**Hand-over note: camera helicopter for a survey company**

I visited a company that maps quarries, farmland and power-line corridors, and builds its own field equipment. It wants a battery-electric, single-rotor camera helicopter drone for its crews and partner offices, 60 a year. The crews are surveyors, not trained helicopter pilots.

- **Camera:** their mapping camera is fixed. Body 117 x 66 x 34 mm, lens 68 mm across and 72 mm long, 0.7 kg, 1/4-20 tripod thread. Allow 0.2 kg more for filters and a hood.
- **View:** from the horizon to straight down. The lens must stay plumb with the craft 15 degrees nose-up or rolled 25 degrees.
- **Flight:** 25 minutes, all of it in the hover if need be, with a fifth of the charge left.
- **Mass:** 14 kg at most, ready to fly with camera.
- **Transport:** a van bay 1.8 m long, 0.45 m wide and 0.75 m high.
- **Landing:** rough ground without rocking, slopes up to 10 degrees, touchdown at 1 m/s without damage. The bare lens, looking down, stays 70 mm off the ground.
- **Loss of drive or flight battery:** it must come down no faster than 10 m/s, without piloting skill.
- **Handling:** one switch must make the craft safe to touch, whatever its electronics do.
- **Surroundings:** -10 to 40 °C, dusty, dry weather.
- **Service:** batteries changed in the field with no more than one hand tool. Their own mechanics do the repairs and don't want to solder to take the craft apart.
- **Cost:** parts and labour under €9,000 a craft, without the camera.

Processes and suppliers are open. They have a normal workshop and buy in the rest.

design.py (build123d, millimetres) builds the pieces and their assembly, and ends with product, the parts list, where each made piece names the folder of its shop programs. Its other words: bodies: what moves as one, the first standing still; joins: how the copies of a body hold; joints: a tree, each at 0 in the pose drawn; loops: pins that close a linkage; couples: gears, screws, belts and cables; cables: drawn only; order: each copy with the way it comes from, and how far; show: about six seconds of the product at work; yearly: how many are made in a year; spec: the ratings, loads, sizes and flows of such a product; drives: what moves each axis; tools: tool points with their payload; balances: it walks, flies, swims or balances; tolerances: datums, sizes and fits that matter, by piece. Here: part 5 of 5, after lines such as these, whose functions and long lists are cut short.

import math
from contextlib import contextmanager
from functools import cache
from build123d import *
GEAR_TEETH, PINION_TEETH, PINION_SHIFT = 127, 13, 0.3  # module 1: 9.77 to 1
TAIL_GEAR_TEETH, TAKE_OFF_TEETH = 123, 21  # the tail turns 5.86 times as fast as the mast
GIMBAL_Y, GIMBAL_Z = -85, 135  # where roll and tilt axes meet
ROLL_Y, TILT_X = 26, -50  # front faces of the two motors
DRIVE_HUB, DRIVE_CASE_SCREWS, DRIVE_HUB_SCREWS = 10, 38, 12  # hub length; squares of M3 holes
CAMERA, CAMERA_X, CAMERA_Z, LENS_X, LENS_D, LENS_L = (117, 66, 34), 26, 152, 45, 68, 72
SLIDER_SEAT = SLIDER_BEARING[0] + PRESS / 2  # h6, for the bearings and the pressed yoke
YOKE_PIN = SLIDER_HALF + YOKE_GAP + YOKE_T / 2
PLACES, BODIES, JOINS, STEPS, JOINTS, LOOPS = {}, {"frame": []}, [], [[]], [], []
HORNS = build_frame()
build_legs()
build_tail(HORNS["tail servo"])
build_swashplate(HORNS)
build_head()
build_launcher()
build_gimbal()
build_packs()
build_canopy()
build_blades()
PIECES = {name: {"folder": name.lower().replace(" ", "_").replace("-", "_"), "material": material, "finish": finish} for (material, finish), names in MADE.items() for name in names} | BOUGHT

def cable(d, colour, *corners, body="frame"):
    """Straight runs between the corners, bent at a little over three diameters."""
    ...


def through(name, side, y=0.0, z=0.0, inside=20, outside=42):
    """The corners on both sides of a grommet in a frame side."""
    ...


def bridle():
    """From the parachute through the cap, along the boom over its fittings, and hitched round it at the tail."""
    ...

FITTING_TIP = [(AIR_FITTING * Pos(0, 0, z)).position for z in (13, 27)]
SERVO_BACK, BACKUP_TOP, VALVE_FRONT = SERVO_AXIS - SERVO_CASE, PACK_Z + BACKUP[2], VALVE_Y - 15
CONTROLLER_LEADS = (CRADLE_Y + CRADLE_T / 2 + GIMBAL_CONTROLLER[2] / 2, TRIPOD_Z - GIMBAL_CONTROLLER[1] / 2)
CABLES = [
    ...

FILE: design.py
    cable(3, "black", (TILT_X + DRIVE_HUB, GIMBAL_Y, GIMBAL_Z), (-32, GIMBAL_Y, GIMBAL_Z), (-22, -76, 127), (-16, CONTROLLER_LEADS[0], 130), (-16, *CONTROLLER_LEADS), body="tilt"),
    cable(3, "black", (6, *CONTROLLER_LEADS), (6, CONTROLLER_LEADS[0], 141), (6, -66, 141), (6, -66, CAMERA_Z), body="tilt"),
    cable(4, "blue", *FITTING_TIP, (-60, 30, 512), *through("hose", -1, inside=17, outside=52)[::-1], (-17, 88, 345), (-10, 79, 325), (-10, 79, 304), (-10, VALVE_FRONT, 304)),
    bridle(),
]


def flight(rotor, left, right, rear, tail):
    return {"rotor": rotor, "left servo": left, "right servo": right, "rear servo": rear, "tail servo": tail}


product = {
    "name": "Single-rotor camera helicopter drone",
    "yearly": 60,
    "pieces": PIECES,
    "bodies": BODIES,
    "joins": JOINS,
    "joints": JOINTS,
    "loops": LOOPS,
    "couples": [
        {"follows": "motor", "drive": "rotor", "ratio": GEAR_TEETH / PINION_TEETH, "between": ["Motor pinion-1", "Main gear-1"]},
        {"follows": "countershaft", "drive": "rotor", "ratio": TAIL_GEAR_TEETH / TAKE_OFF_TEETH, "between": ["Take-off pinion-1", "Tail drive gear-1"]},
        {"follows": "drive shaft", "drive": "countershaft", "ratio": 1, "between": ["Mitre gear-2", "Mitre gear-1"]},
        {"follows": "tail shaft", "drive": "drive shaft", "ratio": 1, "between": ["Mitre gear-4", "Mitre gear-3"]},
    ],
    "drives": [
        {"joint": "rotor", "by": ["Motor stator-1", "Motor rotor-1"], "rated": 12, "peak": 17, "speed": 7200},  # the hover takes 8; the controller's 60 A limit gives 18, and the clutch bears 28.5
        *[{"joint": f"{name} servo", "by": [f"Servo case-{k}", f"Servo output-{k}"], "rated": 1, "peak": 3.2, "speed": 500} for k, name in enumerate(("tail", "rear", "left", "right"), 1)],
        *[{"joint": name, "by": [f"Gimbal drive case-{k}", f"Gimbal drive hub-{k}"], "rated": 0.35, "peak": 0.5, "speed": 60} for k, name in enumerate(("roll", "tilt"), 1)],
    ],
    "tools": [{"on": "Camera cradle-1", "at": [LENS_X, GIMBAL_Y, CAMERA_Z], "payload_kg": 0.2}],  # filter and hood, besides the camera as drawn
    "balances": True,
    "tolerances": {"Slider sleeve": {"features": [{"at": [SLIDER_SEAT / 2, 0, YOKE_PIN], "size": "h6", "ra": 0.8}]}},  # only this fit keeps the pitch yoke on
    # 44.4 V: two flight packs in series through their XT90 sockets, 28 A in the hover and 60 A at most (10 AWG). The power board measures it and passes
    #   it to the speed controller, whose three phase leads feed the sensorless main motor. Each of these leads parts at a bullet connector, so the tray and
    #   both frame sides come off without an iron. The packs' own protection guards this line; a 5 A, 125 V fuse on the board guards the converter and the regulator.
    # 7.4 V, 12 A: from the regulator to the autopilot and its rail, which feeds and commands the four servos, each with its own driver and position sensor.
    # 5 V, 0.1 A: from the autopilot's own port to the satellite receiver on the boom.
    # 12 V, 3 A: from the power board's converter to the radio, the parachute valve (switched on the board by the autopilot) and the gimbal. This lead and the
    #   autopilot's CAN pair pass from drive to drive through their slip rings, and end at the gimbal controller. Its inertial sensor, on the cradle, levels
    #   both drives, each with its own encoder and driver; it takes the aim and the shutter command from the autopilot.
    # 8 V, 1 A: from the gimbal controller to the camera, in one lead with the shutter line. The controller keeps drives and camera to 2 A together.
    # 11.1 V: the backup pack keeps the regulator and the valve alive, through the backup switch. It is charged at 12.6 V through the socket below that
    #   switch; the regulator reports its voltage, and the autopilot does not arm if it is low. The switch's two poles share the peak of 10 A.
    #   Each of these leads has two cores: the switch breaks the plus ones, and the minus ones are spliced beside it
    # The leads from the switches and the charge socket end in plugs at the speed controller, the air valve and the backup pack, so they part without an iron too.
    # On the board only radio and gimbal, whose pins are alike, share a plug (JST PH, two-way); the valve's is three-way, the backup pack's a JST ZH.
    # The arming switch breaks the throttle lead with one pole and the valve's lead with the other: at safe, neither motor nor launcher can start, whatever
    #   the autopilot does. In flight the radio's stop command cuts the throttle.
    # The blue line is the parachute's air hose (nylon, 20 bar) and the last one its bridle; neither is a cable
    "cables": CABLES,
    "order": STEPS[0],
    "show": [
        {"move": flight(0, 14, 14, 14, 14) | {"tilt": -75}, "seconds": 1.2},
        {"move": flight(180, -14, 14, 0, -14) | {"roll": 18}, "seconds": 1.3},
        {"move": flight(540, 4, 4, -12, 0) | {"roll": -14, "tilt": -30}, "seconds": 1.5, "steady": True},
        {"move": flight(1080, 0, 0, 0, 0) | {"roll": 0, "tilt": 0}, "seconds": 2, "steady": True},
    ],
    "spec": {"grams": 11000},
}
